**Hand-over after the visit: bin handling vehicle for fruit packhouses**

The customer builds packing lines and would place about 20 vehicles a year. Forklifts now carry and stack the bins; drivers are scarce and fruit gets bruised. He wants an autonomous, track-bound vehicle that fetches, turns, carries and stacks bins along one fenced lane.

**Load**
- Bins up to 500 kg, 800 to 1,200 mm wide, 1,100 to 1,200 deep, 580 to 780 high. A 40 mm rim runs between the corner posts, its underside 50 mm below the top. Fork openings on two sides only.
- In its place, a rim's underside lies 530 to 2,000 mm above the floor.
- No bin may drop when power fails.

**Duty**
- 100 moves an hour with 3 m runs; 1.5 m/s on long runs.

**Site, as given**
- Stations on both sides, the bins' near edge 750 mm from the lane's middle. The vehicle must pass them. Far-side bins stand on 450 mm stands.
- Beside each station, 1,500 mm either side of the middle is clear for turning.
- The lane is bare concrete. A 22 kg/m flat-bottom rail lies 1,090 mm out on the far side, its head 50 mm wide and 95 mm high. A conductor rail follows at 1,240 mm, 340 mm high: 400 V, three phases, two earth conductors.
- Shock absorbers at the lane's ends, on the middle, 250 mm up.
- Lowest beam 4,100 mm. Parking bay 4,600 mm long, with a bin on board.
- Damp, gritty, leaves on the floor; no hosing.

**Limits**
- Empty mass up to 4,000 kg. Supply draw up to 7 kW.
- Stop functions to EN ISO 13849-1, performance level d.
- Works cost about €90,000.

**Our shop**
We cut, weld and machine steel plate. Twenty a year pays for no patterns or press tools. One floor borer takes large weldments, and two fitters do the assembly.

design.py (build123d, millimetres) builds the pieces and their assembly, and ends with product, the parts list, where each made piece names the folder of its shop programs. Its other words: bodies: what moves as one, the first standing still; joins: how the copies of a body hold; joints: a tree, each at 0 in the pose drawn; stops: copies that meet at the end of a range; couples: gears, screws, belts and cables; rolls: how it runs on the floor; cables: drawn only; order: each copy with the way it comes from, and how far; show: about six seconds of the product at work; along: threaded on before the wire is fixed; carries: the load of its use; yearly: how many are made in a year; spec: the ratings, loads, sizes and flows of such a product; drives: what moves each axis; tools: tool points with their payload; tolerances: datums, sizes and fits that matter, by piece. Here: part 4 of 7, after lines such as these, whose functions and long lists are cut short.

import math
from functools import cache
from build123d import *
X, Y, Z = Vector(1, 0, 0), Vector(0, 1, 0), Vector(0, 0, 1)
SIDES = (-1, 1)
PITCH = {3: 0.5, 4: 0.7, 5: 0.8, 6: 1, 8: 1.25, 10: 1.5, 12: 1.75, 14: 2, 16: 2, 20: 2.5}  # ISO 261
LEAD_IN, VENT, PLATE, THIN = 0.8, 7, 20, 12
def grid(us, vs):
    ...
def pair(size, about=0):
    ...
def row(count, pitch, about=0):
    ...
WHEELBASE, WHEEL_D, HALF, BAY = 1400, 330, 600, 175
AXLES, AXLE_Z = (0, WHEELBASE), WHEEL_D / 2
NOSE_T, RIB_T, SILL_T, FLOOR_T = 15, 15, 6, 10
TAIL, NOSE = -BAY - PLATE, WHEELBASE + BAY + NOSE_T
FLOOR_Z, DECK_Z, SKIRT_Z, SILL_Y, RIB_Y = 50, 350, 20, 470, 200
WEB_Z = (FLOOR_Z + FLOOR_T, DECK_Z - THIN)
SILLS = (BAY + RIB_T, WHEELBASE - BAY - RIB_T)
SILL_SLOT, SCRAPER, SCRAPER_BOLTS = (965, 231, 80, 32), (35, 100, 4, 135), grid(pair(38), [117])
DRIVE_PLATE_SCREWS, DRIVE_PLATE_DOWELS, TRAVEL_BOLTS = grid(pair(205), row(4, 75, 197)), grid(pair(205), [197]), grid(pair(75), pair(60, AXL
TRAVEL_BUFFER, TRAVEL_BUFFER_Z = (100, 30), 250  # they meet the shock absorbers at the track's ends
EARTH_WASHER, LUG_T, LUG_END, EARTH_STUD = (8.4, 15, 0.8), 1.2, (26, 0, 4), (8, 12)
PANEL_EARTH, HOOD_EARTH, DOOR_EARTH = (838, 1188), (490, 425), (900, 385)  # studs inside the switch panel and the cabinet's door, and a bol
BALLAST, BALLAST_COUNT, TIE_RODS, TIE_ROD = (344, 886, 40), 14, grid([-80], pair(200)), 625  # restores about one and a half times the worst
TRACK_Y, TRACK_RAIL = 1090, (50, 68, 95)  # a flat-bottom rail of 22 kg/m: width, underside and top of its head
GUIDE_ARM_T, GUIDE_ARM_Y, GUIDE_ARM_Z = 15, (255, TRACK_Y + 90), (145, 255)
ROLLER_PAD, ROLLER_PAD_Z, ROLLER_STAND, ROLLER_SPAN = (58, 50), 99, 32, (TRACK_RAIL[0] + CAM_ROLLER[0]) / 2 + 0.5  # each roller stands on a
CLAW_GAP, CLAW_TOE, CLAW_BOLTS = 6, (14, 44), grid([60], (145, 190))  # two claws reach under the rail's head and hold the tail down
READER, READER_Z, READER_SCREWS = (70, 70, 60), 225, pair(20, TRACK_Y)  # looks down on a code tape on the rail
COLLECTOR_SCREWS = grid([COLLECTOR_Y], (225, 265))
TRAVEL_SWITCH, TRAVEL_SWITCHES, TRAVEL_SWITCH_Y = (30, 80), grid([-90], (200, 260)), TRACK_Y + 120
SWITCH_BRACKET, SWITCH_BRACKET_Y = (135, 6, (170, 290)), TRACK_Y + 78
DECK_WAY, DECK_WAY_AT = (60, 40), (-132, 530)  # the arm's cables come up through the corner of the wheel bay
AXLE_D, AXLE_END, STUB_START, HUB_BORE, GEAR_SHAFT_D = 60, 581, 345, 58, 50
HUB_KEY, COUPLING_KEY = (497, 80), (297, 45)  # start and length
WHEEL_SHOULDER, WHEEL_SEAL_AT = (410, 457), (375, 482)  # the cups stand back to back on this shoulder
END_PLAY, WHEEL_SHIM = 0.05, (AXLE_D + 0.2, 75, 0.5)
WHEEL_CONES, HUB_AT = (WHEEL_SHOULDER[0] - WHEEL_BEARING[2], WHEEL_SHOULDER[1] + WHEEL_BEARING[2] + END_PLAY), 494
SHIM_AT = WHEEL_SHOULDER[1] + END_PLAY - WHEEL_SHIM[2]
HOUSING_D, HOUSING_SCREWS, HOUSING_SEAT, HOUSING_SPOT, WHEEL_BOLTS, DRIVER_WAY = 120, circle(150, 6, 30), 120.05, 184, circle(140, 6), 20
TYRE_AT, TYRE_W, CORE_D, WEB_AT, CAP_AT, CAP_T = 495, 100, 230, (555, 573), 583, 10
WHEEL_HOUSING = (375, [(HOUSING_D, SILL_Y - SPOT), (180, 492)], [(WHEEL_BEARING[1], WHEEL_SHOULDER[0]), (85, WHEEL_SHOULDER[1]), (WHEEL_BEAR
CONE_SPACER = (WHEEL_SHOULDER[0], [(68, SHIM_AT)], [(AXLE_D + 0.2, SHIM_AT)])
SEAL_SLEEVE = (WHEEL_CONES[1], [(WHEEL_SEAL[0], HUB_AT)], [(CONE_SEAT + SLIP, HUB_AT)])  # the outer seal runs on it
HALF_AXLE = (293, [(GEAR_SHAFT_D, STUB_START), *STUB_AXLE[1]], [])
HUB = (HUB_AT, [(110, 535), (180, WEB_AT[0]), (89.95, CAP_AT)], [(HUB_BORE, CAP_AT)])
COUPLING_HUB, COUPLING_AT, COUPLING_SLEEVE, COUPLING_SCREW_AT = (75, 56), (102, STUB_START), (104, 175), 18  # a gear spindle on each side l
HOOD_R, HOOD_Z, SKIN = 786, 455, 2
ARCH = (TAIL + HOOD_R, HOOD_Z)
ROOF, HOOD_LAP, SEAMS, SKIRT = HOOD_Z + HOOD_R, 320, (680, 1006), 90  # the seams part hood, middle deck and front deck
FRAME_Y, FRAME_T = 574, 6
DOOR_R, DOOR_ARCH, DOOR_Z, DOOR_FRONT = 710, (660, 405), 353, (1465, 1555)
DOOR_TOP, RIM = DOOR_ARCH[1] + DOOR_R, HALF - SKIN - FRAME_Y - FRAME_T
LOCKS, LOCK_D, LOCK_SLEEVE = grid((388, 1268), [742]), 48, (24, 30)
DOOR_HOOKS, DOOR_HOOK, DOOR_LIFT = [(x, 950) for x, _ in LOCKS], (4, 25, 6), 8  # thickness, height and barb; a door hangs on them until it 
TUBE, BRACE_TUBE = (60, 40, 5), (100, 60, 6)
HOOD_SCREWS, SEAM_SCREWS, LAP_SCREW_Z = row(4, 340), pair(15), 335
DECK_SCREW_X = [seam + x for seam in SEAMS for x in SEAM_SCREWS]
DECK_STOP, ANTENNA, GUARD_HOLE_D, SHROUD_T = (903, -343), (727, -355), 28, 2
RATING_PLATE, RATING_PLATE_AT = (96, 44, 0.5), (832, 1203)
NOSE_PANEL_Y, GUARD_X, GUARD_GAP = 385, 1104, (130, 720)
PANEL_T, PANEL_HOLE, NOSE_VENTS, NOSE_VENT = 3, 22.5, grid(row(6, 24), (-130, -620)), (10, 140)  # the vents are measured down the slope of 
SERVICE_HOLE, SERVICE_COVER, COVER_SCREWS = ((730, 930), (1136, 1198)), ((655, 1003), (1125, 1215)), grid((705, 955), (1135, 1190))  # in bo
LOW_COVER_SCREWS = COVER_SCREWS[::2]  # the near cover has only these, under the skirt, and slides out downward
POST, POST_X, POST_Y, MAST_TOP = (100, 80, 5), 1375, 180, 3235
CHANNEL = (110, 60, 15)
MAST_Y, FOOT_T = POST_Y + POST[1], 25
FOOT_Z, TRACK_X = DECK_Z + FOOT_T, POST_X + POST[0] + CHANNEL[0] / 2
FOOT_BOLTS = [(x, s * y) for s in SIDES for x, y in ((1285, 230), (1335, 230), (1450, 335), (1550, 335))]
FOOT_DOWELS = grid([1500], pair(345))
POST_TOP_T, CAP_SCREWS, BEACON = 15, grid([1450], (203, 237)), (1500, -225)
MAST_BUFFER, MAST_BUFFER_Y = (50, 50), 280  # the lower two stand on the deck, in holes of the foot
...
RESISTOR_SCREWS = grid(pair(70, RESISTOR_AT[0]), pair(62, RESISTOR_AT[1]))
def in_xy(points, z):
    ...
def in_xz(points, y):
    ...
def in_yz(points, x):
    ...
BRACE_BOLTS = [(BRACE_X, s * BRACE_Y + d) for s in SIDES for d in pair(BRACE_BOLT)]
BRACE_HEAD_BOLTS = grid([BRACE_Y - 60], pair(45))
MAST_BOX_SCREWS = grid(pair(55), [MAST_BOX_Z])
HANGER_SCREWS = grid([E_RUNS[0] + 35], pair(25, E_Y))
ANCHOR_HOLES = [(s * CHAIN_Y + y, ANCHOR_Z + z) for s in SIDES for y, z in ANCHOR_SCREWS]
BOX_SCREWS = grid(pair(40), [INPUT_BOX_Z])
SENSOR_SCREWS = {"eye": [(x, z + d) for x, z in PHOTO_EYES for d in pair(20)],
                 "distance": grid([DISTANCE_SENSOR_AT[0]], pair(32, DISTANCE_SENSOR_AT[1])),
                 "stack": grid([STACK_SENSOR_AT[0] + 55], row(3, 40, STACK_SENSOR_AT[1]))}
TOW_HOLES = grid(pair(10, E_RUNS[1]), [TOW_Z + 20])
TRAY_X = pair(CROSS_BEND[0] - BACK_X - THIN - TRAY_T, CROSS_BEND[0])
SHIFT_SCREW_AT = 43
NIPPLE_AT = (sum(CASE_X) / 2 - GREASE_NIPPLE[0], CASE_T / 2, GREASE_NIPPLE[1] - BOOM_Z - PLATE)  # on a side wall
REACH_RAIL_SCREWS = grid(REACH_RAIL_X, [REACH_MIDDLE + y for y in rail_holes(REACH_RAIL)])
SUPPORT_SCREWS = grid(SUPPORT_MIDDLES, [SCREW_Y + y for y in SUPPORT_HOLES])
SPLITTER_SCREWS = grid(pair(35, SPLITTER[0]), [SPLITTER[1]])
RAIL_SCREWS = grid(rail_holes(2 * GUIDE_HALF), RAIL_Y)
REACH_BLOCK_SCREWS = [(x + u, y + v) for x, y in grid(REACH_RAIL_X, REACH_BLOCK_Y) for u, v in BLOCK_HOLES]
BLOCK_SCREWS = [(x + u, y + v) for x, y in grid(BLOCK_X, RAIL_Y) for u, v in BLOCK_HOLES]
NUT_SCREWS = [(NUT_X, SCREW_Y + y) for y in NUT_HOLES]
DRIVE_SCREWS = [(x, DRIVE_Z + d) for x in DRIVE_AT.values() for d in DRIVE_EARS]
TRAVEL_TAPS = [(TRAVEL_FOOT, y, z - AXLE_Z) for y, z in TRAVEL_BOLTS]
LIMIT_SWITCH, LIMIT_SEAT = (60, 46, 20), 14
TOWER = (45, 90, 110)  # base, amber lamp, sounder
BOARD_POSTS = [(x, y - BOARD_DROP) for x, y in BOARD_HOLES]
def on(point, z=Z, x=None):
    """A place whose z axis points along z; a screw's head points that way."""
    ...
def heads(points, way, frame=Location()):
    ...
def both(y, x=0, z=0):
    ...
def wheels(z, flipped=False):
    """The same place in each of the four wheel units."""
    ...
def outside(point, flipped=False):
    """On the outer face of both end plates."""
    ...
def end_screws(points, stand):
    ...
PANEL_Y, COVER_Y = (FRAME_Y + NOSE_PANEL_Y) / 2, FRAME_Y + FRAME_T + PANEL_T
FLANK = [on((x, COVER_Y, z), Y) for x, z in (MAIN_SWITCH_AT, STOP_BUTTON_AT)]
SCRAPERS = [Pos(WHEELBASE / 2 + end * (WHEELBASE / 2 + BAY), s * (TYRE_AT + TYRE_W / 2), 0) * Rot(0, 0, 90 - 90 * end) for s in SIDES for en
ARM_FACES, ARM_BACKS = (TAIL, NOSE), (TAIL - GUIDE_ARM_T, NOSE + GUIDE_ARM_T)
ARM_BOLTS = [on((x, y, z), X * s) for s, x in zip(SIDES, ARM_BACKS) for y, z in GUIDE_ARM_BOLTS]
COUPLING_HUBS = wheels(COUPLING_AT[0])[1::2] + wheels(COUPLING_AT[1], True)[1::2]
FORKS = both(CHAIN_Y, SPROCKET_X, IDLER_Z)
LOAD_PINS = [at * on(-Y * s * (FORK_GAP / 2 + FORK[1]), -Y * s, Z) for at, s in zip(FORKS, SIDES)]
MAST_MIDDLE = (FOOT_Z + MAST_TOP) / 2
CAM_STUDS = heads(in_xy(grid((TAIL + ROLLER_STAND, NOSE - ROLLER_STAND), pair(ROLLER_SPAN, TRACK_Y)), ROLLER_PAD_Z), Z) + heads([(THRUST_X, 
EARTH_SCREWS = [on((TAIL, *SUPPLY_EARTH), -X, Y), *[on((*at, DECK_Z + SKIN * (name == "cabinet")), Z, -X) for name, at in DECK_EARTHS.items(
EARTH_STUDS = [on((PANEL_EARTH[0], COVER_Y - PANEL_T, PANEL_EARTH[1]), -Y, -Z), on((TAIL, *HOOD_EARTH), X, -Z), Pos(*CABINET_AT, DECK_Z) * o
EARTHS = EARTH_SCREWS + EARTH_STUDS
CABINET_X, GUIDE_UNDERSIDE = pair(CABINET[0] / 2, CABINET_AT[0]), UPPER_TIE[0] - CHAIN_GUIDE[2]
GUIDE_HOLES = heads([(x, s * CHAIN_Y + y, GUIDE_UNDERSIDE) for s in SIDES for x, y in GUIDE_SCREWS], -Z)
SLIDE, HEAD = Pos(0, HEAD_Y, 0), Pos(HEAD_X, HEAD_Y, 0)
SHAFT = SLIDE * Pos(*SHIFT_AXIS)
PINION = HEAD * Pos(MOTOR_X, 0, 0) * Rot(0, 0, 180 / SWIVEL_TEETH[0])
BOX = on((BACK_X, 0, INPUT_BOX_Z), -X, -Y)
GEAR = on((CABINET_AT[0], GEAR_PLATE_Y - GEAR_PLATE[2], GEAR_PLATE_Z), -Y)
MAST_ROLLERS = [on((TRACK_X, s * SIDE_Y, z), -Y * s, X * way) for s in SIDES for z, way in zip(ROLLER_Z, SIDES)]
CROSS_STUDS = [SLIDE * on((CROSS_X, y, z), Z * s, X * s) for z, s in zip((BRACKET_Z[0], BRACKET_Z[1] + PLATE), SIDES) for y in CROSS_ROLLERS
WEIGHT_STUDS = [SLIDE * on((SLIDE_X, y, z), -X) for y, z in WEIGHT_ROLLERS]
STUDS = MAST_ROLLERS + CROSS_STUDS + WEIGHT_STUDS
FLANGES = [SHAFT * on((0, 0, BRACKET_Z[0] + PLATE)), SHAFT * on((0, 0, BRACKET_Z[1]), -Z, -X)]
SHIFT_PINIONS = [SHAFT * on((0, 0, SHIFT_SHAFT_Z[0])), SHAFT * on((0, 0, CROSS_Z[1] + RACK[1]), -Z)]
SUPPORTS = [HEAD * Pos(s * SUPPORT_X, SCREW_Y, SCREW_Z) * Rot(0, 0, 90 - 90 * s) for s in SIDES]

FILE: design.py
LID_TOP, POST_MIDDLE, CAP_TOP, HOOD_TOP = LID_Z + THIN, (POST_X + POST[0] / 2, POST_Y + POST[1] / 2), MAST_TOP + PLATE, ROOF + SKIN
PAD_FACES = [HEAD * on((s * (ARM_X - ARM[0] / 2), *PAD_AT), -X * s) for s in SIDES]
BIN_SWITCH = HEAD * on((-BACK_STOP[0] / 2, BACK_STOP_Y, BIN_SWITCH_Z), -X, Y)
TOW_Y = -SIDE_Y - PLATE
LID_CLAMP_AT, LEAD_CLIP = HEAD * on((*LID_CLAMP, LID_TOP), Z, -Y), HEAD * on((-BACK_STOP[0] / 2, BACK_STOP_Y, LEAD_CLIP_Z), -X, Y)
SWIVEL_BEARINGS = [HEAD * Pos(0, 0, SWIVEL_CONES[0]), HEAD * on((0, 0, SWIVEL_CONES[1]), -Z)]
HOUSING_SIDES = [HEAD * Pos(sum(CASE_X) / 2, s * (CASE_HALF - CASE_T / 2), BOOM_Z + PLATE) * Rot(0, 0, 90 - 90 * s) for s in SIDES]

AT = {
    # chassis
    "Floor plate": [Pos(0, 0, FLOOR_Z)],
    "Tail plate": [Pos(TAIL, 0, 0)],
    "Nose plate": [Pos(NOSE - NOSE_T, 0, 0)],
    "Bay rib": [Pos(x, 0, 0) * Rot(0, 0, 90 - 90 * s) for s in SIDES for x in (SILLS[0] - RIB_T / 2, SILLS[1] + RIB_T / 2)],
    "Axle plate": [on((x, s * (SILL_Y - PLATE), AXLE_Z), Y * s, -X * s) for s in SIDES for x in AXLES],
    "Sill plate": both(SILL_Y - SILL_T / 2),
    "Deck plate": [Pos(0, 0, WEB_Z[1])],
    "Mast seat": [on((0, 0, WEB_Z[1] - FOOT_T / 2), Z * s) for s in SIDES],
    "Wheel scraper": SCRAPERS,
    "Scraper bolt": [at * on(p, -X) for at in SCRAPERS for p in in_yz(SCRAPER_BOLTS, -SCRAPER[2])],
    "Travel buffer": [on((x, 0, TRAVEL_BUFFER_Z), X * s) for s, x in zip(SIDES, (TAIL, NOSE + NOSE_T))],
    "Side frame": both(FRAME_Y + FRAME_T / 2),
    "Deck tube": [Pos(x, 0, ROOF - TUBE[1] / 2) for x in SEAMS],
    "Brace tube": [Pos(BRACE_X, 0, BRACE_SEAT - FOOT_T - BRACE_TUBE[1] / 2)],
    "Tail tube": [Pos(ARCH[0], 0, ARCH[1]) * Rot(0, -45, 0) * Pos(0, 0, HOOD_R - TUBE[1] / 2 - 2)],
    "Brace pad": both(BRACE_Y, BRACE_X, BRACE_SEAT - FOOT_T),
    "Mast guard": [Pos(GUARD_X, 0, 0)],
    "Nose panel": both(PANEL_Y),
    "Nose cap": both(PANEL_Y),
    "Cable duct": [Pos(DUCT_X, E_Y, DUCT_Z[0])],
    "Ballast plate": [Pos(0, 0, WEB_Z[0] + k * BALLAST[2]) for k in range(BALLAST_COUNT)],
    "Tie rod": heads(in_xy(TIE_RODS, FLOOR_Z - 23 + TIE_ROD), Z),
    "Tie washer": heads(in_xy(TIE_RODS, WEB_Z[0] + BALLAST_COUNT * BALLAST[2]), Z),
    "Tie nut": heads(in_xy(TIE_RODS, WEB_Z[0] + BALLAST_COUNT * BALLAST[2] + 3), Z) + heads(in_xy(TIE_RODS, FLOOR_Z), -Z),
    "Guide stud": CAM_STUDS,
    "Guide roller": CAM_STUDS,
    "Guide stud washer": [at * Pos(0, 0, PLATE) for at in CAM_STUDS],
    "Guide stud nut": [at * Pos(0, 0, PLATE + 3) for at in CAM_STUDS],
    "Earth lock washer": EARTHS,
    "Earth lug": [at * Pos(0, 0, EARTH_WASHER[2]) for at in EARTHS],
    "Earth screw": [at * Pos(0, 0, EARTH_WASHER[2] + LUG_T) for at in EARTH_SCREWS],
    "Earth stud": EARTH_STUDS[:1],
    "Earth bolt": [on((TAIL - SKIN, *HOOD_EARTH), -X)],
    "Earth nut": [at * Pos(0, 0, EARTH_WASHER[2] + LUG_T) for at in EARTH_STUDS],
    "Guard grommet": [on((GUARD_X, RESISTOR_AT[1], RESISTOR_WAY_Z), -X)],
    "Deck grommet": [Pos(*DECK_WAY_AT, DECK_Z)],
    # guide arms
    "Rear guide arm": [Pos(ARM_BACKS[0], 0, 0)],
    "Front guide arm": [Pos(NOSE, 0, 0)],
    "Arm washer": ARM_BOLTS,
    "Arm bolt": [at * Pos(0, 0, 3) for at in ARM_BOLTS],
    "Roller pad": [on((x, TRACK_Y, ROLLER_PAD_Z + PLATE / 2), -Z * end * s, -X * end) for end, x in zip(SIDES, ARM_FACES) for s in SIDES],
    "Switch bracket": [Pos(0, SWITCH_BRACKET_Y, 0)],
    "Rail claw": [Pos(ARM_BACKS[0] - GUIDE_ARM_T / 2, TRACK_Y, 0) * Rot(0, 0, 90 - 90 * s) for s in SIDES],
    "Claw bolt": heads([(ARM_BACKS[0] - GUIDE_ARM_T, TRACK_Y + s * y, z) for s in SIDES for y, z in CLAW_BOLTS], -X),
    "Travel switch": heads(in_xz(TRAVEL_SWITCHES, TRAVEL_SWITCH_Y), -Y),
    "Travel switch nut": heads(in_xz(TRAVEL_SWITCHES, SWITCH_BRACKET_Y), -Y) + heads(in_xz(TRAVEL_SWITCHES, SWITCH_BRACKET_Y + SWITCH_BRACKET[1]), Y),
    "Code reader": [Pos(TAIL, TRACK_Y, READER_Z)],
    "Reader screw": heads(in_yz(grid(READER_SCREWS, [READER_Z]), ARM_BACKS[0]), -X),
    "Collector": [Pos(TAIL, 0, 0)],
    "Collector screw": heads(in_yz(COLLECTOR_SCREWS, ARM_BACKS[0]), -X),
    # wheels and travel drive
    "Wheel housing": wheels(WHEEL_HOUSING[0]),
    "Cone spacer": wheels(CONE_SPACER[0]),
    "Wheel shim": wheels(SHIM_AT),
    "Seal sleeve": wheels(SEAL_SLEEVE[0]),
    "Wheel cup": wheels(WHEEL_CONES[0]) + wheels(WHEEL_CONES[1] - END_PLAY, True),
    "Wheel cone": wheels(WHEEL_CONES[0]) + wheels(WHEEL_CONES[1], True),
    "Wheel seal": [at for z in WHEEL_SEAL_AT for at in wheels(z)],
    "Housing screw": [at * Pos(*p) for at in wheels(WHEEL_HOUSING[1][-1][1]) for p in HOUSING_SCREWS],
    "Half axle": wheels(HALF_AXLE[0])[1::2],
    "Stub axle": wheels(STUB_START)[::2],
    "Gear key": wheels(COUPLING_KEY[0])[1::2],
    "Hub key": wheels(HUB_KEY[0]),
    "Hub": wheels(HUB[0]),
    "Wheel core": wheels(TYRE_AT),
    "Tyre": wheels(TYRE_AT),
    "Wheel bolt": [at * Pos(*p) for at in wheels(WEB_AT[1]) for p in WHEEL_BOLTS],
    "Hub cap": wheels(CAP_AT),
    "Hub screw": wheels(CAP_AT + CAP_T),
    "Travel gearmotor": [Pos(WHEELBASE, 0, AXLE_Z)],
    "Travel output": [on((WHEELBASE, 0, AXLE_Z), -Y)],
    "Coupling hub": COUPLING_HUBS,
    "Coupling screw": [at * on((-GEAR_SHAFT_D / 2 - 12, 0, COUPLING_SCREW_AT), -X) for at in COUPLING_HUBS],
    "Coupling sleeve": wheels(sum(COUPLING_AT) / 2)[1::2],
    "Drive plate": [Pos(NOSE, 0, 0)],
    "Travel bolt": heads(in_yz(TRAVEL_BOLTS, NOSE + NOSE_T), X),
    "Drive plate screw": heads(in_yz(DRIVE_PLATE_SCREWS, NOSE + NOSE_T), X),
    "Drive plate dowel": heads(in_yz(DRIVE_PLATE_DOWELS, NOSE - NOSE_T), X),
    # covers
    "Hood": [Pos()],
    "Hood skirt": both(HALF - SKIN / 2),
    "Middle deck": [Pos(0, 0, ROOF)],
    "Skirt strip": both(HALF - SKIN / 2)[:1],
    "Rating plate": heads(in_xz([RATING_PLATE_AT], -HALF), -Y),
    "Front deck": [Pos()],
    "Hood screw, thread lock": heads(in_xy(grid(DECK_SCREW_X[:1], HOOD_SCREWS), HOOD_TOP), Z) + heads(in_yz(grid(HOOD_SCREWS, [LAP_SCREW_Z]), TAIL - SKIN), -X),
    "Deck screw, thread lock": heads(in_xy(grid(DECK_SCREW_X[1:], HOOD_SCREWS), HOOD_TOP), Z),
    "Service cover": both(COVER_Y - PANEL_T / 2)[:1],
    "Switch panel": both(COVER_Y - PANEL_T / 2)[1:],
    "Cover screw, thread lock": heads(in_xz(LOW_COVER_SCREWS, -COVER_Y), -Y) + heads(in_xz(COVER_SCREWS, COVER_Y), Y),
    "Antenna": [Pos(*ANTENNA, HOOD_TOP)],
    "Antenna nut": [on((*ANTENNA, ROOF), -Z)],
    "Door skin": both(HALF - SKIN / 2),
    "Door rim": both(HALF - SKIN - RIM / 2),
    "Door sill": both(HALF - SKIN - RIM / 2, z=DOOR_Z),
    "Door hook": [Pos(x, 0, z) * Rot(0, 0, 90 - 90 * s) for s in SIDES for x, z in DOOR_HOOKS],
    "Lock sleeve": [on((x, s * (FRAME_Y + FRAME_T), z), Y * s) for s in SIDES for x, z in LOCKS],
    "Door lock": [on((x, s * HALF, z), Y * s) for s in SIDES for x, z in LOCKS],
    "Stop shroud": [Pos(*DECK_STOP, HOOD_TOP)],
    "Stop button": [Pos(*DECK_STOP, HOOD_TOP + SHROUD_T), FLANK[1]],
    "Stop button nut": [on((*DECK_STOP, ROOF), -Z), FLANK[1] * on(-Z * PANEL_T, -Z)],
    "Main switch": FLANK[:1],
    "Main switch handle": FLANK[:1],
    # mast
    "Mast foot": [Pos(0, 0, DECK_Z)],
    "Mast post": both(POST_MIDDLE[1], POST_MIDDLE[0], FOOT_Z),
    "Mast channel": [Pos(TRACK_X, s * (MAST_Y - CHANNEL[1]), MAST_MIDDLE) * Rot(90 - 90 * s, 0, 0) for s in SIDES],
    "Thrust strip": both(MAST_Y - CHANNEL[1] - STRIP[1] / 2, STRIP_X, MAST_MIDDLE),
    "Strip screw": [on((STRIP_X + x, s * (MAST_Y - CHANNEL[1] - STRIP[1]), MAST_MIDDLE + z), -Y * s) for s in SIDES for x, z in STRIP_SCREWS],
    "Post top": both(POST_MIDDLE[1], POST_MIDDLE[0], MAST_TOP - POST_TOP_T),
    "Head plate": [Pos(0, 0, HEAD_PLATE_Z)],
    "Upper tie": [Pos(POST_X - UPPER_TIE[2], 0, UPPER_TIE[0])],
    "Brace tie": [Pos(POST_X - BRACE_TIE[2], 0, 0)],
    "Box tie": [Pos(POST_FRONT, 0, z) for z in BOX_TIE_Z],
    "Chain hanger": [Pos(0, 0, HANGER_Z)],
    "Foot bolt": heads(in_xy(FOOT_BOLTS, FOOT_Z), Z),
    "Foot dowel": heads(in_xy(FOOT_DOWELS, WEB_Z[1]), Z),
    "Mast cap": [on((0, 0, MAST_TOP + PLATE / 2), Z * s) for s in SIDES],
    "Cap screw": heads([(x, s * y, CAP_TOP) for s in SIDES for x, y in CAP_SCREWS], Z),
    "Mast buffer": [on((TRACK_X, s * MAST_BUFFER_Y, z), way) for z, way in ((DECK_Z, Z), (MAST_TOP, -Z)) for s in SIDES],
    "Brace": both(BRACE_Y, BRACE_X, BRACE_Z),
    "Brace foot": both(BRACE_Y, BRACE_X, BRACE_SEAT),
    "Brace head": [Pos(BRACE_X + BRACE_RUN, 0, BRACE_TOP) * Rot(90 - 90 * s, 0, 0) for s in SIDES],
    "Brace foot bolt, thread lock": heads(in_xy(BRACE_BOLTS, BRACE_Z), Z),
    "Brace head bolt, thread lock": heads([(BRACE_X + BRACE_RUN, s * y, BRACE_TOP + z) for s in SIDES for y, z in BRACE_HEAD_BOLTS], -X),
    "Lift gearmotor": [Pos(SPROCKET_X, 0, SPROCKET_Z)],
    "Lift output": [on((SPROCKET_X, 0, SPROCKET_Z), -Y)],
    "Lift bolt": heads(in_xy(LIFT_FEET, FOOT_Z + 25), Z),
    "Sprocket": [on((SPROCKET_X, s * CHAIN_Y, SPROCKET_Z), -Y) for s in SIDES],
    "Sprocket screw": [on((SPROCKET_X - GEAR_SHAFT_D / 2 - 12, s * CHAIN_Y - SPROCKET_SCREW_AT, SPROCKET_Z), -X) for s in SIDES],
    "Idler": [on((SPROCKET_X, s * CHAIN_Y, IDLER_Z), -Y) for s in SIDES],
    "Idler sleeve": [at * on(Y * IDLER_W / 2, -Y) for at in FORKS],
    "Idler lug": [at * Pos(0, y, 0) for at in FORKS for y in pair((FORK_GAP + FORK[1]) / 2)],
    "Fork bridge": [at * Pos(0, 0, FORK[2]) for at in FORKS],
    "Load pin": LOAD_PINS,
    "Load pin screw": [at * Pos(PIN_EAR, 0, 6) for at in LOAD_PINS],
    "Take-up screw": [at * on(Z * FORK[2], -Z) for at in FORKS],
    "Take-up nut": [on((SPROCKET_X, s * CHAIN_Y, z), way) for s in SIDES for z, way in ((HEAD_PLATE_Z, -Z), (HEAD_PLATE_Z + FOOT_T, Z))],
    "Lift chain": [on((SPROCKET_X, s * CHAIN_Y, (SPROCKET_Z + IDLER_Z) / 2), -Y) for s in SIDES],
    "Chain guide": both(CHAIN_Y, z=GUIDE_UNDERSIDE),
    "Guide sleeve": [at * Pos(0, 0, -CHAIN_GUIDE[2]) for at in GUIDE_HOLES],
    "Guide washer": GUIDE_HOLES,
    "Guide screw, thread lock": [at * Pos(0, 0, GUIDE_WASHER[2]) for at in GUIDE_HOLES],
    "Limit switch": heads(in_xz(LIMIT_SWITCHES, -MAST_Y), -Y),
    "Limit switch screw": heads([(x + d, -MAST_Y - LIMIT_SEAT, z) for x, z in LIMIT_SWITCHES for d in pair(20)], -Y),
    "Mast box": [on((POST_FRONT, 0, MAST_BOX_Z), -X, -Y)],
    "Mast box screw": heads(in_yz(MAST_BOX_SCREWS, POST_FRONT + BOX_TIE[2]), X),
    "Tower base": [Pos(*BEACON, CAP_TOP)],
    "Tower lamp": [Pos(*BEACON, CAP_TOP + TOWER[0])],
    "Tower sounder": [Pos(*BEACON, CAP_TOP + sum(TOWER[:2]))],
    "Energy chain fixed run": [Pos(E_RUNS[0], E_Y, HANGER_Z - E_FIXED * E_LINK)],
    "Hanger screw": heads(in_xy(HANGER_SCREWS, HANGER_Z + THIN), Z),
    # cabinet
    "Cabinet": [Pos(*CABINET_AT, DECK_Z)],
    "Cabinet door": [Pos(*CABINET_AT, DECK_Z)],
    "Supply entry": [Pos(CABINET_X[0], 0, 0)],
    "Cable entry": [Pos(CABINET_X[1], 0, 0)],
    "Outlet filter": [on((CABINET_X[0], FAN_Y, OUTLET_Z), -X)],
    "Filter fan": [on((CABINET_X[1], FAN_Y, FAN_Z), X)],

    "Cabinet screw, thread lock": heads(in_xy(CABINET_SCREWS, DECK_Z + SKIN), Z),
    "Gear plate": [GEAR * Pos(0, 0, -GEAR_PLATE[2])],
    "Gear plate screw, thread lock": heads(in_xy(GEAR_PLATE_SCREWS, 0), Z, GEAR),
    "Supply module": [GEAR * Pos(DRIVE_AT["supply"], DRIVE_Z)],
    "Large servo drive": [GEAR * Pos(x, DRIVE_Z) for name, x in DRIVE_AT.items() if DRIVE_W[name] == LARGE_DRIVE],
    "Small servo drive": [GEAR * Pos(x, DRIVE_Z) for name, x in DRIVE_AT.items() if DRIVE_W[name] == SMALL_DRIVE],
    "Drive screw, thread lock": heads(in_xy(DRIVE_SCREWS, 3) + in_xy(grid(DIN_SCREWS, [DIN_Z]), 1), Z, GEAR),
    "DIN rail": [GEAR * Pos(0, DIN_Z)],
    **{name: [GEAR * Pos(x, DIN_Z) for x in row(count, w + 1, DIN_AT[name])] for name, (w, _, count) in DIN_GEAR.items()},
    "Braking resistor": [Pos(*RESISTOR_AT, DECK_Z)],
    "Resistor screw, thread lock": heads(in_xy(RESISTOR_SCREWS, DECK_Z + 3), Z),
    # carriage
    "Side plate": both(SIDE_Y + PLATE / 2),
    "Thrust bar": [Pos(THRUST_X, 0, z) for z in THRUST_Z],
    "Back plate": [Pos(BACK_X, 0, 0)],
    "Cross channel": [on((CROSS_X, 0, z), Y * s) for s, z in zip(SIDES, CROSS_Z)],
    "Weight channel": [on((BACK_X + THIN, 0, WEIGHT_Z), -Y, -Z)],
    "Bar screw": heads(in_yz(BAR_SCREWS, BACK_X), -X),
    "Bar dowel": heads(in_yz(BAR_DOWELS, BACK_X + 24), -X),
    "Rack": [Pos(0, 0, z) for z in (CROSS_Z[0] - RACK[1], CROSS_Z[1])],
    "Rack screw": heads(in_xy(RACK_SCREWS, CROSS_Z[0] - RACK[1]), -Z) + heads(in_xy(RACK_SCREWS, CROSS_Z[1] + RACK[1]), Z),
    "Rack dowel": heads(in_xy(RACK_DOWELS, CROSS_Z[0] + 15), -Z) + heads(in_xy(RACK_DOWELS, CROSS_Z[1] - 15), Z),
    "End plate": both(CROSS_HALF + END_T / 2),
    "End strut": [at * Rot(0, 0, 180) for at in both(CROSS_HALF + END_T + STRUT[0] / 2, STRUT_X, SENSOR_RAIL_AT[1] + SENSOR_RAIL[1] / 2)],
    "Sensor rail": both(CROSS_HALF + END_T + SENSOR_RAIL[0] / 2, SENSOR_RAIL_AT[0][0], SENSOR_RAIL_AT[1]),
    "End screw": end_screws(END_SCREWS, 0),
    "Sling bolt": end_screws([SLING_BOLT], 0),
    "Sling lug": [*[on((x, y, CROSS_Z[1]), Z, Y) for x, y in SLING_LUGS], HEAD * on((0, CASE_HALF, HOUSING_LUG_Z), Y, Z)],
    "Shift buffer": [on((x, s * CROSS_HALF, z), -Y * s) for s in SIDES for x, z in SHIFT_BUFFERS],
    "Photo eye": outside(PHOTO_EYES[0]),
    "Tip eye": outside(PHOTO_EYES[1], True),
    "Photo eye screw": end_screws(SENSOR_SCREWS["eye"], PHOTO_EYE[2]),
    "Distance sensor": outside(DISTANCE_SENSOR_AT),
    "Distance sensor screw": end_screws(SENSOR_SCREWS["distance"], DISTANCE_SENSOR[2]),
    "Stack sensor": outside(STACK_SENSOR_AT)[:1],
    "Stack sensor bolt": end_screws(SENSOR_SCREWS["stack"], 10)[:3],
    "Track stud": MAST_ROLLERS + CROSS_STUDS,
    "Track roller": [at * Pos(ECCENTRIC, 0, 0) for at in MAST_ROLLERS + CROSS_STUDS],
    "Weight stud": WEIGHT_STUDS,
    "Weight roller": WEIGHT_STUDS,
    "Stud washer": [at * on((0, 0, -PLATE), -Z) for at in STUDS],
    "Stud bolt": [at * on((0, 0, -PLATE - 8), -Z) for at in STUDS],
    "Chain anchor": both(CHAIN_Y, ANCHOR_X, ANCHOR_Z),
    "Anchor screw": heads(in_yz(ANCHOR_HOLES, BACK_X + THIN), X),
    "Chain keeper": both(CHAIN_Y, ANCHOR_X - KEEPER_T, ANCHOR_Z),
    "Keeper screw": heads([(ANCHOR_X - KEEPER_T, s * CHAIN_Y + y, ANCHOR_Z + z) for s in SIDES for y, z in KEEPER_SCREWS], -X),
    "Tow arm": [Pos(0, TOW_Y - TOW_T / 2, 0)],
    "Tow screw": heads(in_xz(TOW_SCREWS, TOW_Y - TOW_T), -Y),
    "Energy chain moving run": [Pos(E_RUNS[1], E_Y, E_MOVING_Z)],
    "Energy chain screw": heads(in_xz(TOW_HOLES, TOW_Y), Y),
    "Cable tray": [Pos()],
    "Tray screw, thread lock": heads(in_yz(TRAY_SCREWS, TRAY_X[0]), X),
    "Back grommet": [on((BACK_X, E_Y, BACK_WAY_Z), -X)],
    "Shift chain": [Pos(CROSS_BEND)],
    "Shift chain screw": heads(in_xy(CROSS_FOOT_SCREWS, TRAY_Z - TRAY_T), -Z),
    "Input box": [BOX],
    "Input box screw, thread lock": heads([(y, 0, BOX_WALL) for y, _ in BOX_SCREWS], Z, BOX),
    "Input board": [BOX * Pos(0, -BOARD_DROP, BOARD_STAND)],
    "Board screw": heads(in_xy(BOARD_POSTS, BOARD_STAND + BOARD[2]), Z, BOX),
    "Input box lid": [BOX * Pos(0, 0, INPUT_BOX[2])],
    "Box lid screw": heads(in_xy(LID_POSTS, INPUT_BOX[2] + BOX_WALL), Z, BOX),
    # slide
    "Slide plate": [SLIDE * Pos(SLIDE_X, 0, 0)],
    "Roller bracket": [SLIDE * Pos(0, 0, z) for z in BRACKET_Z],
    "Cheek": [SLIDE * at for at in both((BOOM[0] + CHEEK_T) / 2)],
    "Motor shelf": [SLIDE * Pos(0, 0, SHELF_Z)],
    "Boom": [SLIDE * Pos(SLIDE_X + PLATE, 0, BOOM_Z + BOOM[1] / 2)],
    "Housing base": [HEAD * Pos(0, 0, BOOM_Z)],
    "Housing side": HOUSING_SIDES,
    "Grease nipple": [at * on(NIPPLE_AT, Y) for at in HOUSING_SIDES],
    "Housing front": [HEAD * Pos(CASE_X[1] - CASE_T, 0, BOOM_Z + PLATE)],
    "Housing rear": [HEAD * Pos(CASE_X[0], 0, BOOM_Z + PLATE)],
    "Drain plug": [HEAD * on((CASE_X[0], *DRAIN_PLUG), -X)],
    "Slide grommet": [SLIDE * on((SLIDE_X, 0, SLIDE_WAY), -X)],
    "Shift chain end": [SLIDE],
    "Chain end screw": heads(in_yz(CROSS_END_SCREWS, SLIDE_X - 6), -X, SLIDE),
    "Flange bearing": FLANGES,
    "Bearing insert": FLANGES,
    "Insert screw": [at * on((0, SHIFT_SHAFT_D / 2 + 6, INSERT_SCREW_AT), Y) for at in FLANGES],
    "Flange bearing screw": [at * Pos(x, 0, 13) for at in FLANGES for x in pair(58.5)],
    "Flange dowel": [at * Pos(*FLANGE_DOWELS[0], -FLANGE_PIN_DEPTH) for at in FLANGES],
    "Flange diamond pin": [at * Pos(*FLANGE_DOWELS[1], -FLANGE_PIN_DEPTH) for at in FLANGES],
    "Shift shaft": [SHAFT * Pos(0, 0, SHIFT_SHAFT_Z[0])],
    "Pinion key": [SHAFT * Pos(0, 0, z) for z, _ in SHIFT_KEYS[:2]],
    "Shift key": [SHAFT * Pos(0, 0, SHIFT_KEYS[2][0])],
    "Shift pinion": SHIFT_PINIONS,
    "Shift pinion screw": [at * on((-SHIFT_SHAFT_D / 2 - 12, 0, SHIFT_SCREW_AT), -X) for at in SHIFT_PINIONS],
    "Motor spacer": [SHAFT * Pos(0, 0, MOTOR_SPACER[0])],
    "Shift gearmotor": [SHAFT * Pos(0, 0, SHIFT_MOTOR_Z)],
    "Shift output": [SHAFT * Pos(0, 0, SHIFT_MOTOR_Z)],
    "Shift motor screw": heads(in_xy(SHIFT_FEET, SHIFT_MOTOR_Z + 12), Z, SLIDE),
    "Torque arm": [SLIDE * Pos(0, 0, TORQUE_ARM_Z)],
    "Torque bush": [SLIDE * Pos(*TORQUE_PIN, SHELF_Z + THIN)],
    "Torque screw": [SLIDE * Pos(*TORQUE_PIN, SHELF_Z + THIN + TORQUE_BUSH[2])],
    # swivel
    "Cartridge": [HEAD * Pos(0, 0, BOOM_Z)],
    "Cartridge screw": heads(in_xy(CARTRIDGE_SCREWS, CARTRIDGE[1][1][1]), Z, HEAD),
    "Swivel seal": [HEAD * Pos(0, 0, BOOM_Z)],
    "Swivel cup": SWIVEL_BEARINGS,
    "Swivel cone": SWIVEL_BEARINGS,
    "Swivel shaft": [HEAD * Pos(0, 0, SWIVEL_SHAFT[0])],
    "Swivel key": [HEAD * Pos(0, 0, SWIVEL_KEY[0])],
    "Swivel wheel": [HEAD * Pos(0, 0, SWIVEL_WHEEL[0])],
    "Stop pin": [HEAD * Pos(0, STOP_R, GEAR_Z)],
    "Locknut": [HEAD * Pos(0, 0, GEAR_Z + GEAR_W)],
    "Housing lid": [HEAD * Pos(0, 0, LID_Z)],
    "Lid screw": heads(in_xy(LID_SCREWS, LID_TOP), Z, HEAD),
    "Lid dowel": heads(in_xy(LID_DOWELS, LID_Z - 12), Z, HEAD),
    "Stop block": [HEAD * Pos(*at, LID_Z - PLATE) for at in SWIVEL_STOPS],
    "Lid grommet": [HEAD * Pos(0, 0, LID_TOP)],
    "Cable clamp": [LID_CLAMP_AT],
    "Cable clamp screw": [LID_CLAMP_AT * Pos(0, y, 20) for y in CLAMP_HOLES],
    "Swivel gearmotor": [HEAD * Pos(MOTOR_X, 0, LID_TOP)],
    "Swivel output": [PINION * Pos(0, 0, LID_TOP)],
    "Gearbox screw": heads(in_xy(GEARBOX_SCREWS, LID_Z), -Z, HEAD),
    "Swivel pinion": [PINION * Pos(0, 0, SWIVEL_PINION[0])],
    "Swivel pinion screw": [PINION * on((-OUTPUT_D / 2 - 10, 0, PINION_SCREW_Z), -X)],
    # spine and reach
    "Neck": [HEAD * Pos(0, 0, NECK_Z[0])],
    "Neck screw": heads(in_xy(NECK_SCREWS, SWIVEL_SHAFT[1][1][1]), Z, HEAD),
    "Neck plate": [HEAD * Pos(0, 0, NECK_PLATE_Z)],
    "Neck post": [HEAD * Pos(0, NECK_POST_Y, NECK_Z[0])],
    "Spine top": [HEAD * Pos(0, 0, SPINE_Z[1])],
    "Spine floor": [HEAD * Pos(0, 0, SPINE_FLOOR_Z)],
    "Spine side": [HEAD * Pos(SPINE_T / 2 - SPINE_HALF, 0, 0)],
    "Spine drive side": [HEAD * Pos(SPINE_HALF - SPINE_T / 2, 0, 0)],
    "Spine grommet": [HEAD * on((SPINE_HALF, *SPINE_WAY), X)],
    "Spine end": [HEAD * Pos(0, SPINE_Y[0] + BULKHEAD_T / 2, 0)],
    "Spine bulkhead": [HEAD * Pos(0, y, 0) for y in (BULKHEAD_Y, SPINE_Y[1] - BULKHEAD_T / 2)],
    "Chain lug": [HEAD * Pos(0, 0, CHAIN_LUG_Z)],
    "Reach rail": [HEAD * on((x, REACH_MIDDLE, REACH_RAIL_Z), Z, Y) for x in REACH_RAIL_X],
    "Reach rail screw": heads(in_xy(REACH_RAIL_SCREWS, REACH_RAIL_Z - RAIL[1] + 12), -Z, HEAD),
    "Reach block": [HEAD * on((x, y, REACH_RAIL_Z), Z, Y) for y in REACH_BLOCK_Y for x in REACH_RAIL_X],
    "Reach block screw": heads(in_xy(REACH_BLOCK_SCREWS, GUIDE_Z), -Z, HEAD),
    "Reach unit": [HEAD],
    "Reach unit screw": heads(in_yz(REACH_UNIT_SCREWS, SPINE_HALF + REACH_UNIT), X, HEAD),
    "Reach nut": [HEAD],
    "Reach nut screw": heads(in_xy(REACH_NUT_SCREWS, GUIDE_Z), -Z, HEAD),
    "Reach chain": [HEAD * Pos(REACH_BEND)],
    "Reach chain end": [HEAD * Pos(REACH_BEND)],
    "Reach chain screw": heads(in_xy(REACH_FEET[0], GUIDE_TOP + CHAIN_FOOT[2]) + in_xy(REACH_FEET[1], CHAIN_LUG_Z + CHAIN_FOOT[2]), Z, HEAD),
    # gripper
    "Guide plate": [HEAD * Pos(0, 0, GUIDE_Z)],
    "Rail guard": [HEAD],
    "Rail guard screw, thread lock": heads(in_xz(RAIL_GUARD_SCREWS, -RAIL_GUARD[1]), -Y, HEAD),
    "Back stop": [HEAD * Pos(0, BACK_STOP_Y, BACK_STOP_Z)],
    "Motor bracket": [HEAD * Pos(GRIP_MOTOR_X, 0, 0)],
    "Shut stop": [HEAD * Pos(*SHUT_STOP, GUIDE_SEAT_Z - 90)],
    "Rail": [HEAD * Pos(0, y, RAIL_Z) for y in RAIL_Y],
    "Rail screw": heads(in_xy(RAIL_SCREWS, RAIL_Z - RAIL[1] + 12), -Z, HEAD),
    "Rail block": [HEAD * Pos(s * x, y, RAIL_Z) for s in SIDES for x, y in grid(BLOCK_X, RAIL_Y)],
    "Lead screw": [HEAD * Pos(0, SCREW_Y, SCREW_Z)],
    "Lead nut": [HEAD * Pos(s * NUT_X, SCREW_Y, SCREW_Z) for s in SIDES],
    "Screw support": SUPPORTS,
    "Screw bearing outer": [at * on((0, 0, 0), X) for at in SUPPORTS],
    "Screw bearing inner": [at * on((0, 0, 0), X) for at in SUPPORTS],
    "Support screw": heads(in_xy(SUPPORT_SCREWS, GUIDE_TOP), Z, HEAD),
    "Grip motor": [HEAD * Pos(GRIP_MOTOR_X, SCREW_Y, GRIP_MOTOR_Z)],
    "Grip rotor": [HEAD * Pos(GRIP_MOTOR_X, SCREW_Y, GRIP_MOTOR_Z)],
    "Grip motor screw": heads([(GRIP_MOTOR_X + GRIP_BRACKET[0], SCREW_Y + y, GRIP_MOTOR_Z + z) for y, z in GRIP_MOTOR_SCREWS], X, HEAD),
    "Motor pulley": [HEAD * Pos(PULLEY_X, SCREW_Y, GRIP_MOTOR_Z)],
    "Screw pulley": [HEAD * Pos(PULLEY_X, SCREW_Y, SCREW_Z)],
    "Pulley screw": heads([(PULLEY_X, SCREW_Y, z + 12) for z in (SCREW_Z, GRIP_MOTOR_Z)], Z, HEAD),
    "Grip belt": [HEAD * Pos(PULLEY_X, SCREW_Y, SCREW_Z)],
    "Belt guard": [HEAD * Pos(GRIP_MOTOR_X + GRIP_BRACKET[0], 0, 0)],
    "Guard screw": heads(in_yz(GUARD_SCREWS, GRIP_MOTOR_X + GRIP_BRACKET[0] + GUARD_DEPTH), X, HEAD),
    "Grip switch": heads(in_xy(GRIP_SWITCHES, JAW_SEAT_Z + 2), Z, HEAD),
    "Grip switch nut": heads(in_xy(GRIP_SWITCHES, GUIDE_TOP), Z, HEAD) + heads(in_xy(GRIP_SWITCHES, GUIDE_Z), -Z, HEAD),
    "Splitter": [HEAD * Pos(*SPLITTER, GUIDE_TOP)],
    "Splitter screw": heads(in_xy(SPLITTER_SCREWS, GUIDE_TOP + 20), Z, HEAD),
    "Bin sensor": [BIN_SWITCH],
    "Bin sensor screw": [BIN_SWITCH * Pos(0, y, PHOTO_EYE[2]) for y in pair(20)],
    "Lead clip": [LEAD_CLIP],
    "Lead clip screw": [LEAD_CLIP * Pos(x, 0, 16) for x in CLAMP_HOLES],
    "Rear jaw plate": [HEAD * Pos(0, 0, JAW_Z)],
    "Jaw plate": [HEAD * Pos(0, 0, JAW_Z)],
    "Jaw screw": heads([(s * x, y, JAW_Z) for s in SIDES for x, y in BLOCK_SCREWS], -Z, HEAD),
    "Lead nut screw": heads([(s * x, y, JAW_Z) for s in SIDES for x, y in NUT_SCREWS], -Z, HEAD),
    "Arm": [HEAD * Pos(s * ARM_X, 0, ARM_Z + ARM[1] / 2) for s in SIDES],
    "Arm tip": [HEAD * on((s * ARM_X, ARM_Y[1], ARM_Z + ARM[1] / 2), Y) for s in SIDES],
    "Arm heel": [HEAD * on((s * ARM_X, ARM_Y[0] + ARM[1] / 2, ARM_Z + ARM[1] / 2), (0, -1, -1)) for s in SIDES],
    "Hook bar": [HEAD * on((s * ARM_X, sum(HOOK_Y) / 2, ARM_Z - HOOK[1]), Z, X * s) for s in SIDES],
    "Arm pad": PAD_FACES,
    "Pad facing": [at * Pos(0, 0, PAD[0]) for at in PAD_FACES],
    "Pad screw, thread lock": [at * Pos(x, 0, PAD[0]) for at in PAD_FACES for x in PAD_SCREWS],
}

# ---- What each piece is
S355, S235, C45, CRMO, DC01 = "structural steel S355", "mild steel S235", "steel C45", "alloy steel 42CrMo4", "steel DC01"  # 42CrMo4 is bought quenched and tempered
DARK, GREY, LIME, BLACK, BRIGHT, ZINC, OILED = "#363c44 paint", "#6c6e74 paint", "#8fd13c paint", "#1e2024 paint", "steel", "zinc steel", "blackened steel"
WEAR = "wear steel 450 HB"
MADE = {
    (S355, DARK): ["Floor plate", "Tail plate", "Nose plate", "Bay rib", "Axle plate", "Sill plate", "Deck plate", "Mast seat", "Wheel scraper", "Side frame", "Deck tube", "Brace tube", "Tail tube",
                   "Brace pad", "Torque arm", "Mast foot", "Mast post", "Mast channel", "Post top", "Head plate", "Idler lug", "Fork bridge", "Upper tie", "Brace tie", "Box tie", "Chain hanger", "Mast cap", "Brace", "Brace foot",
                   "Brace head", "Side plate", "Back plate", "Cross channel", "End plate", "End strut", "Sensor rail", "Tow arm", "Slide plate", "Roller bracket", "Cheek", "Motor shelf", "Boom", "Housing base", "Housing side",
                   "Housing front", "Housing rear", "Housing lid", "Neck", "Neck plate", "Neck post", "Spine top", "Spine side", "Spine end", "Guide plate", "Back stop", "Motor bracket", "Jaw plate", "Arm", "Arm tip",
                   "Arm heel", "Hook bar", "Roller pad", "Switch bracket", "Thrust bar", "Stop block", "Drive plate", "Rail claw", "Weight channel", "Spine floor", "Spine drive side", "Spine bulkhead", "Chain lug",
                   "Rear guide arm", "Front guide arm", "Sling lug", "Rear jaw plate"],
    (S235, DARK): ["Mast guard", "Nose panel", "Nose cap", "Service cover", "Switch panel", "Cable duct", "Cable tray", "Ballast plate"],
    (S355, BLACK): ["Wheel core"],
    (DC01, GREY): ["Hood", "Middle deck"],
    (DC01, DARK): ["Hood skirt", "Skirt strip", "Front deck"],
    (DC01, LIME): ["Door skin", "Door rim", "Door sill"],
    (S235, LIME): ["Lock sleeve", "Door hook"],
    (C45, OILED): ["Wheel housing", "Cone spacer", "Hub cap", "Chain keeper", "Cartridge", "Screw support", "Motor spacer"],
    (C45, ZINC): ["Stud washer"],
    (S235, ZINC): ["Gear plate", "Arm pad"],
    (CRMO, OILED): ["Shift pinion", "Swivel shaft", "Swivel wheel", "Swivel pinion", "Chain anchor"],
    (CRMO, BRIGHT): ["Half axle", "Stub axle", "Shift shaft"],
    (C45, BRIGHT): ["Rack", "Hub", "Seal sleeve"],
    (WEAR, BRIGHT): ["Thrust strip"],
    ("acetal (POM)", "#1f9d6b plastic"): ["Chain guide", "Rail guard"],
    ("rubber", "black rubber"): ["Pad facing"],
    ("PETG", "#e4e6e6 plastic"): ["Belt guard"],
    ("FR4", "green plastic"): ["Input board"],
}
FASTENERS = {  # socket screws are of grade 12.9, the others of 10.9; those that clamp metal are set with medium thread lock, except the earth screws and nuts
    ("ISO4762", 3, 8): ["Board screw"],
    ("ISO4762", 4, 12): ["Box lid screw"],
    ("ISO4762", 5, 8): ["Shift chain screw"],
    ("ISO4762", 5, 10): ["Drive screw, thread lock", "Input box screw, thread lock"],
    ("ISO4762", 5, 12): ["Reach chain screw"],
    ("ISO4762", 5, 20): ["Limit switch screw", "Rail guard screw, thread lock"],
    ("ISO4762", 5, 25): ["Cable clamp screw", "Lead clip screw"],
    ("ISO4762", 5, 30): ["Photo eye screw", "Bin sensor screw", "Splitter screw"],
    ("ISO4762", 5, 45): ["Guard screw"],
    ("ISO4762", 5, 50): ["Distance sensor screw"],
    ("ISO4762", 6, 14): ["Energy chain screw"],
    ("ISO4762", 6, 16): ["Grip motor screw", "Strip screw", "Load pin screw", "Chain end screw"],
    ("ISO4762", 6, 20): ["Keeper screw"],
    ("ISO4762", 6, 25): ["Lid screw", "Reader screw"],
    ("ISO4762", 6, 65): ["Reach unit screw"],
    ("ISO4762", 8, 16): ["Cabinet screw, thread lock", "Gear plate screw, thread lock", "Resistor screw, thread lock"],
    ("ISO4762", 8, 20): ["Mast box screw", "Hanger screw"],
    ("ISO4762", 8, 25): ["End screw", "Tow screw", "Rail screw", "Reach rail screw", "Jaw screw", "Reach block screw"],
    ("ISO4762", 8, 30): ["Support screw", "Reach nut screw", "Lead nut screw"],
    ("ISO4762", 8, 45): ["Rack screw"],
    ("ISO4762", 8, 110): ["Guide screw, thread lock"],
    ("ISO4762", 10, 25): ["Bar screw"],
    ("ISO4762", 10, 30): ["Collector screw", "Cartridge screw", "Gearbox screw"],
    ("ISO4762", 10, 40): ["Neck screw"],
    ("ISO4762", 12, 30): ["Torque screw", "Drive plate screw"],
    ("ISO4762", 12, 35): ["Cap screw"],
    ("ISO4762", 12, 40): ["Housing screw"],
    ("ISO4762", 14, 30): ["Flange bearing screw"],
    ("ISO4762", 16, 40): ["Travel bolt"],
    ("ISO4762", 16, 45): ["Lift bolt"],
    ("ISO4762", 20, 60): ["Foot bolt"],
    ("ISO4017", 8, 16): ["Earth screw"],
    ("ISO4017", 8, 20): ["Stack sensor bolt", "Shift motor screw"],
    ("ISO4017", 10, 16): ["Scraper bolt"],
    ("ISO4017", 12, 12): ["Sling bolt"],
    ("ISO4017", 12, 30): ["Stud bolt", "Claw bolt"],
    ("ISO4017", 16, 16): ["Drain plug"],
    ("ISO4017", 16, 30): ["Brace head bolt, thread lock", "Brace foot bolt, thread lock"],
    ("ISO4017", 16, 35): ["Wheel bolt", "Arm bolt"],
    ("ISO4017", 20, 120): ["Take-up screw"],
    ("ISO7380", 6, 12): ["Hood screw, thread lock", "Deck screw, thread lock", "Cover screw, thread lock", "Tray screw, thread lock"],
    ("ISO7380", 8, 16): ["Earth bolt"],
    ("ISO10642", 6, 45): ["Pad screw, thread lock"],
    ("ISO10642", 12, 35): ["Hub screw", "Anchor screw"],
    ("ISO4026", 5, 6): ["Pulley screw"],
    ("ISO4026", 6, 6): ["Insert screw"],
    ("ISO4026", 6, 10): ["Swivel pinion screw"],
    ("ISO4026", 8, 12): ["Shift pinion screw", "Sprocket screw", "Coupling screw"],
    ("ROD", 20, TIE_ROD): ["Tie rod"],
}
SCREW = {name: size for size, names in FASTENERS.items() for name in names}


def thread(d, start, way, length, male=False, pitch=None):
    return {"male": male, "d": d, "pitch": pitch or PITCH[d], "from": list(start), "to": list(Vector(start) + way * length)}


def tapped(d, starts, way, length):
    return [thread(d, p, way, length) for p in starts]


def bought(name, material, finish, grams=None, threads=None):
    return {"bought": name, "material": material, "finish": finish, **({"grams": grams} if grams else {}), **({"threads": threads} if threads else {})}


MOTOR, BLUE, PALE, RUBBER = "#2a2d33 paint", "#3f9fe0 plastic", "#c9ccce paint", "black rubber"
TRAVEL_UNIT = "bevel-helical servo gear motor 400 V 5.5 kW, 17:1, output 565 N m at 88 rpm, with brake 28 N m and absolute encoder"
LIFT_UNIT = "bevel-helical servo gear motor 400 V 5.5 kW, 32:1, output 1065 N m at 47 rpm, with brake 90 N m and absolute encoder"
SHIFT_UNIT = "bevel servo gear motor 400 V 0.75 kW, 25:1, output 114 N m at 60 rpm, with brake and absolute encoder"
SWIVEL_UNIT = "planetary servo gear motor 400 V 0.37 kW, 80:1, output 175 N m at 19 rpm, gearbox for 260 N m and 9 kN radial, with brake 2.4 N m and absolute encoder"
REACH_DRIVE = "ball screw drive unit 20x10 in its housing, stroke 450, with end buffers and servo motor 400 V 0.4 kW 1.27 N m 3000 rpm, brake, absolute encoder, one plug"
SPINDLE_UNIT = "curved-tooth gear spindle coupling for 1500 N m and 1.5 degrees, bores 50 with keyways, sealed"
GRIP_UNIT = "servo motor 400 V 1 kW 3.2 N m 3000 rpm, brake 3.5 N m, absolute encoder, one plug"
SWITCH_UNIT = "main switch 400 V 40 A, three poles, with terminal covers and a lockable handle, for a 22 mm hole"
TOWER_UNIT, SCREW_UNIT = "signal tower 24 V 3 W, amber lamp and sounder", "twin lead screw Tr24x5, right and left hand, with bronze nuts"
RAIL_UNIT, REACH_RAIL_UNIT = "profile rail guide size 30, rail 980, with four blocks", "profile rail guide size 30, rail 780, with two blocks"
BLOCK_TAPS = tapped(8, in_xy(BLOCK_HOLES, -BLOCK[2]), Z, 12)
BOUGHT = {
    "Travel gearmotor": bought(TRAVEL_UNIT, "cast iron", MOTOR, 74000, tapped(16, TRAVEL_TAPS, -X, 30)),

    "Travel output": bought(TRAVEL_UNIT, "steel", BRIGHT, 7000),
    "Coupling hub": bought(SPINDLE_UNIT, "steel", OILED, None, tapped(8, [(-GEAR_SHAFT_D / 2, 0, COUPLING_SCREW_AT)], -X, 12.5)),
    "Coupling sleeve": bought(SPINDLE_UNIT, "steel", OILED),
    "Drive plate dowel": {"bought": "ISO2338 10x30"},
    "Travel buffer": bought("rubber buffer 100 x 30 with M12 stud", "rubber NR", RUBBER, 450, [thread(12, (0, 0, 0), -Z, 12, True)]),
    "Travel switch": bought("inductive safety limit switch M30 24 V, two channels, range 15", "brass", "chrome", 180, [thread(30, (0, 0, 0), Z, 65, True, 1.5)]),
    "Travel switch nut": bought("lock nut M30x1.5", "brass", "chrome", None, [thread(30, (0, 0, 0), Z, 5, pitch=1.5)]),
    "Lift gearmotor": bought(LIFT_UNIT, "cast iron", MOTOR, 82000),
    "Lift output": bought(LIFT_UNIT, "steel", BRIGHT, 9000),
    "Shift gearmotor": bought(SHIFT_UNIT, "aluminium", MOTOR, 17000),
    "Shift output": bought(SHIFT_UNIT, "steel", BRIGHT, 1500),
    "Swivel gearmotor": bought(SWIVEL_UNIT, "aluminium", MOTOR, 17000, tapped(10, [(x - MOTOR_X, y, 0) for x, y in GEARBOX_SCREWS], Z, 20)),
    "Swivel output": bought(SWIVEL_UNIT, "steel", BRIGHT, 1000),
    "Reach unit": bought(REACH_DRIVE, "aluminium", MOTOR, 5600),
    "Reach nut": bought(REACH_DRIVE, "aluminium", "aluminium", 800, tapped(8, in_xy(REACH_NUT_SCREWS, GUIDE_SEAT_Z), Z, 18)),
    "Grip motor": bought(GRIP_UNIT, "aluminium", PALE, 3200, tapped(6, in_yz(GRIP_MOTOR_SCREWS, 0), -X, 14)),
    "Grip rotor": bought(GRIP_UNIT, "steel", BRIGHT, 900),
    "Tyre": bought("polyurethane tread 330 x 100, cast on the core by its supplier, for 2500 kg", "TPU", "#6e4b45 plastic"),
    "Wheel cup": bought("tapered roller bearing 32012", "steel", BRIGHT, 220),
    "Wheel cone": bought("tapered roller bearing 32012", "steel", BRIGHT, 380),
    "Swivel cup": bought("tapered roller bearing 32016", "steel", BRIGHT, 420),
    "Swivel cone": bought("tapered roller bearing 32016", "steel", BRIGHT, 850),
    "Wheel seal": bought("shaft lip seal 75 x 95 x 10", "rubber NBR", RUBBER),
    "Wheel shim": bought("shim ring DIN 988 60 x 75, chosen from a set of 0.1 to 1", "steel", BRIGHT),
    "Swivel seal": bought("shaft lip seal 90 x 125 x 12", "rubber NBR", RUBBER),
    "Screw bearing outer": {"bought": "BEARING 6002"},
    "Screw bearing inner": {"bought": "BEARING 6002"},
    "Flange bearing": bought("flange bearing UCFL206", "cast iron", BLACK, 700),
    "Bearing insert": bought("flange bearing UCFL206", "steel", BRIGHT, 250, tapped(6, [(0, SHIFT_SHAFT_D / 2, INSERT_SCREW_AT)], Y, 7.5)),
    "Track stud": bought("radial roller bearing 77.7 with eccentric stud", "steel", BRIGHT, 650, tapped(12, [(0, 0, -18)], Z, 26)),
    "Track roller": bought("radial roller bearing 77.7 with eccentric stud", "steel", BRIGHT, 480),
    "Weight stud": bought("radial roller bearing 123 with stud", "steel", BRIGHT, 1000, tapped(12, [(0, 0, -18)], Z, 26)),
    "Weight roller": bought("radial roller bearing 123 with stud", "steel", BRIGHT, 2800),
    "Guide stud": bought("track roller bearing NUKRE47 with eccentric stud", "steel", BRIGHT, 210, [thread(20, (0, 0, 19.5), Z, 21, True, 1.5)]),
    "Guide roller": bought("track roller bearing NUKRE47 with eccentric stud", "steel", BRIGHT, 190),
    "Guide stud washer": {"bought": "ISO7089 M20"},
    "Guide stud nut": bought("thin nut ISO 8675 M20x1.5", "steel", ZINC, None, [thread(20, (0, 0, 0), Z, 10, pitch=1.5)]),
    "Guide sleeve": bought("spacer sleeve 12 x 8.4 x 90", "steel", ZINC),
    "Guide washer": {"bought": "ISO7089 M8"},
    "Earth lock washer": bought("serrated lock washer DIN 6798 A M8", "steel", ZINC),
    "Earth lug": bought("ring cable lug M8 for 10 mm2", "copper", ZINC),
    "Earth stud": bought("weld stud ISO 13918 PT M8x12", "steel", BRIGHT, None, [thread(EARTH_STUD[0], (0, 0, 0), Z, EARTH_STUD[1], True)]),
    "Earth nut": {"bought": "ISO4032 M8"},
    "Arm washer": {"bought": "ISO7089 M16"},
    "Grease nipple": bought("grease nipple DIN 71412 A M8", "steel", ZINC, None, [thread(8, (0, 0, 0), -Z, 8, True)]),
    "Rating plate": bought("self-adhesive rating plate 96 x 44", "aluminium", "aluminium"),
    "Gear key": bought("parallel key DIN 6885 A 14x9x45", "steel", BRIGHT),
    "Hub key": bought("parallel key DIN 6885 A 16x10x80", "steel", BRIGHT),
    "Pinion key": bought("parallel key DIN 6885 A 8x7x45", "steel", BRIGHT),
    "Shift key": bought("parallel key DIN 6885 A 8x7x63", "steel", BRIGHT),
    "Swivel key": bought("parallel key DIN 6885 A 22x14x40", "steel", BRIGHT),
    "Locknut": bought("locknut KM15 M75x2, self-locking", "steel", OILED, None, [thread(LOCKNUT[0], (0, 0, 0), Z, LOCKNUT[2], pitch=2)]),
    "Tie washer": {"bought": "ISO7089 M20"},
    "Tie nut": {"bought": "ISO4032 M20"},
    "Antenna nut": {"bought": "ISO4035 M16"},
    "Foot dowel": {"bought": "ISO2338 12x36"},
    "Bar dowel": {"bought": "ISO2338 12x24"},
    "Rack dowel": {"bought": "ISO2338 8x45"},
    "Flange dowel": {"bought": "ISO2338 5x24"},
    "Flange diamond pin": bought("hardened diamond locating pin 5x24, shank m6, head 4.95 x 13", "steel", BRIGHT),
    "Take-up nut": {"bought": "ISO4032 M20"},
    "Load pin": bought("load pin 20 x 78 for 30 kN, 24 V, two channels with switch points for slack and overload, M12 plug", "stainless steel", BRIGHT),
    "Torque bush": bought("rubber-metal bush 12.5 x 32 x 20", "steel", OILED, 60),
    "Stop pin": bought("hardened dowel pin ISO 8734 20x50", "steel", BRIGHT),
    "Lid dowel": {"bought": "ISO2338 6x24"},
    "Shut stop": {"bought": "ISO2338 10x90"},
    "Sprocket": bought("sprocket 16B-1, 20 teeth, bore 50 with keyway", "steel", OILED, None, tapped(8, [(-GEAR_SHAFT_D / 2, 0, SPROCKET_SCREW_AT)], -X, 15)),
    "Idler": bought("idler sprocket 16B-1, 20 teeth, on a double-row ball bearing", "steel", OILED),
    "Idler sleeve": bought("idler sprocket 16B-1, 20 teeth, on a double-row ball bearing", "steel", BRIGHT),
    "Lift chain": bought("roller chain ISO 606 16B-1, 214 links, 60 kN", "steel", OILED, 14700),
    "Mast buffer": bought("rubber buffer 50 x 50 with M10 stud", "rubber NR", RUBBER, 180, [thread(10, (0, 0, 0), -Z, 10, True)]),
    "Shift buffer": bought("rubber buffer 50 x 50 with M10 stud", "rubber NR", RUBBER, 180, [thread(10, (0, 0, 0), -Z, 10, True)]),
    "Rail": bought(RAIL_UNIT, "steel", BRIGHT, 4400),
    "Rail block": bought(RAIL_UNIT, "steel", BRIGHT, 880, BLOCK_TAPS),
    "Reach rail": bought(REACH_RAIL_UNIT, "steel", BRIGHT, 3500),
    "Reach block": bought(REACH_RAIL_UNIT, "steel", BRIGHT, 880, BLOCK_TAPS),
    "Lead screw": bought(SCREW_UNIT, "steel", BRIGHT),
    "Lead nut": bought(SCREW_UNIT, "phosphor bronze", "bronze", None, tapped(8, in_xy(grid([0], NUT_HOLES), JAW_SEAT_Z - SCREW_Z), Z, 16)),
    "Motor pulley": bought("toothed pulley 5M, 18 teeth, bore 14 with flat", "aluminium", "aluminium", None, tapped(5, [(0, 0, 6)], Z, 7)),
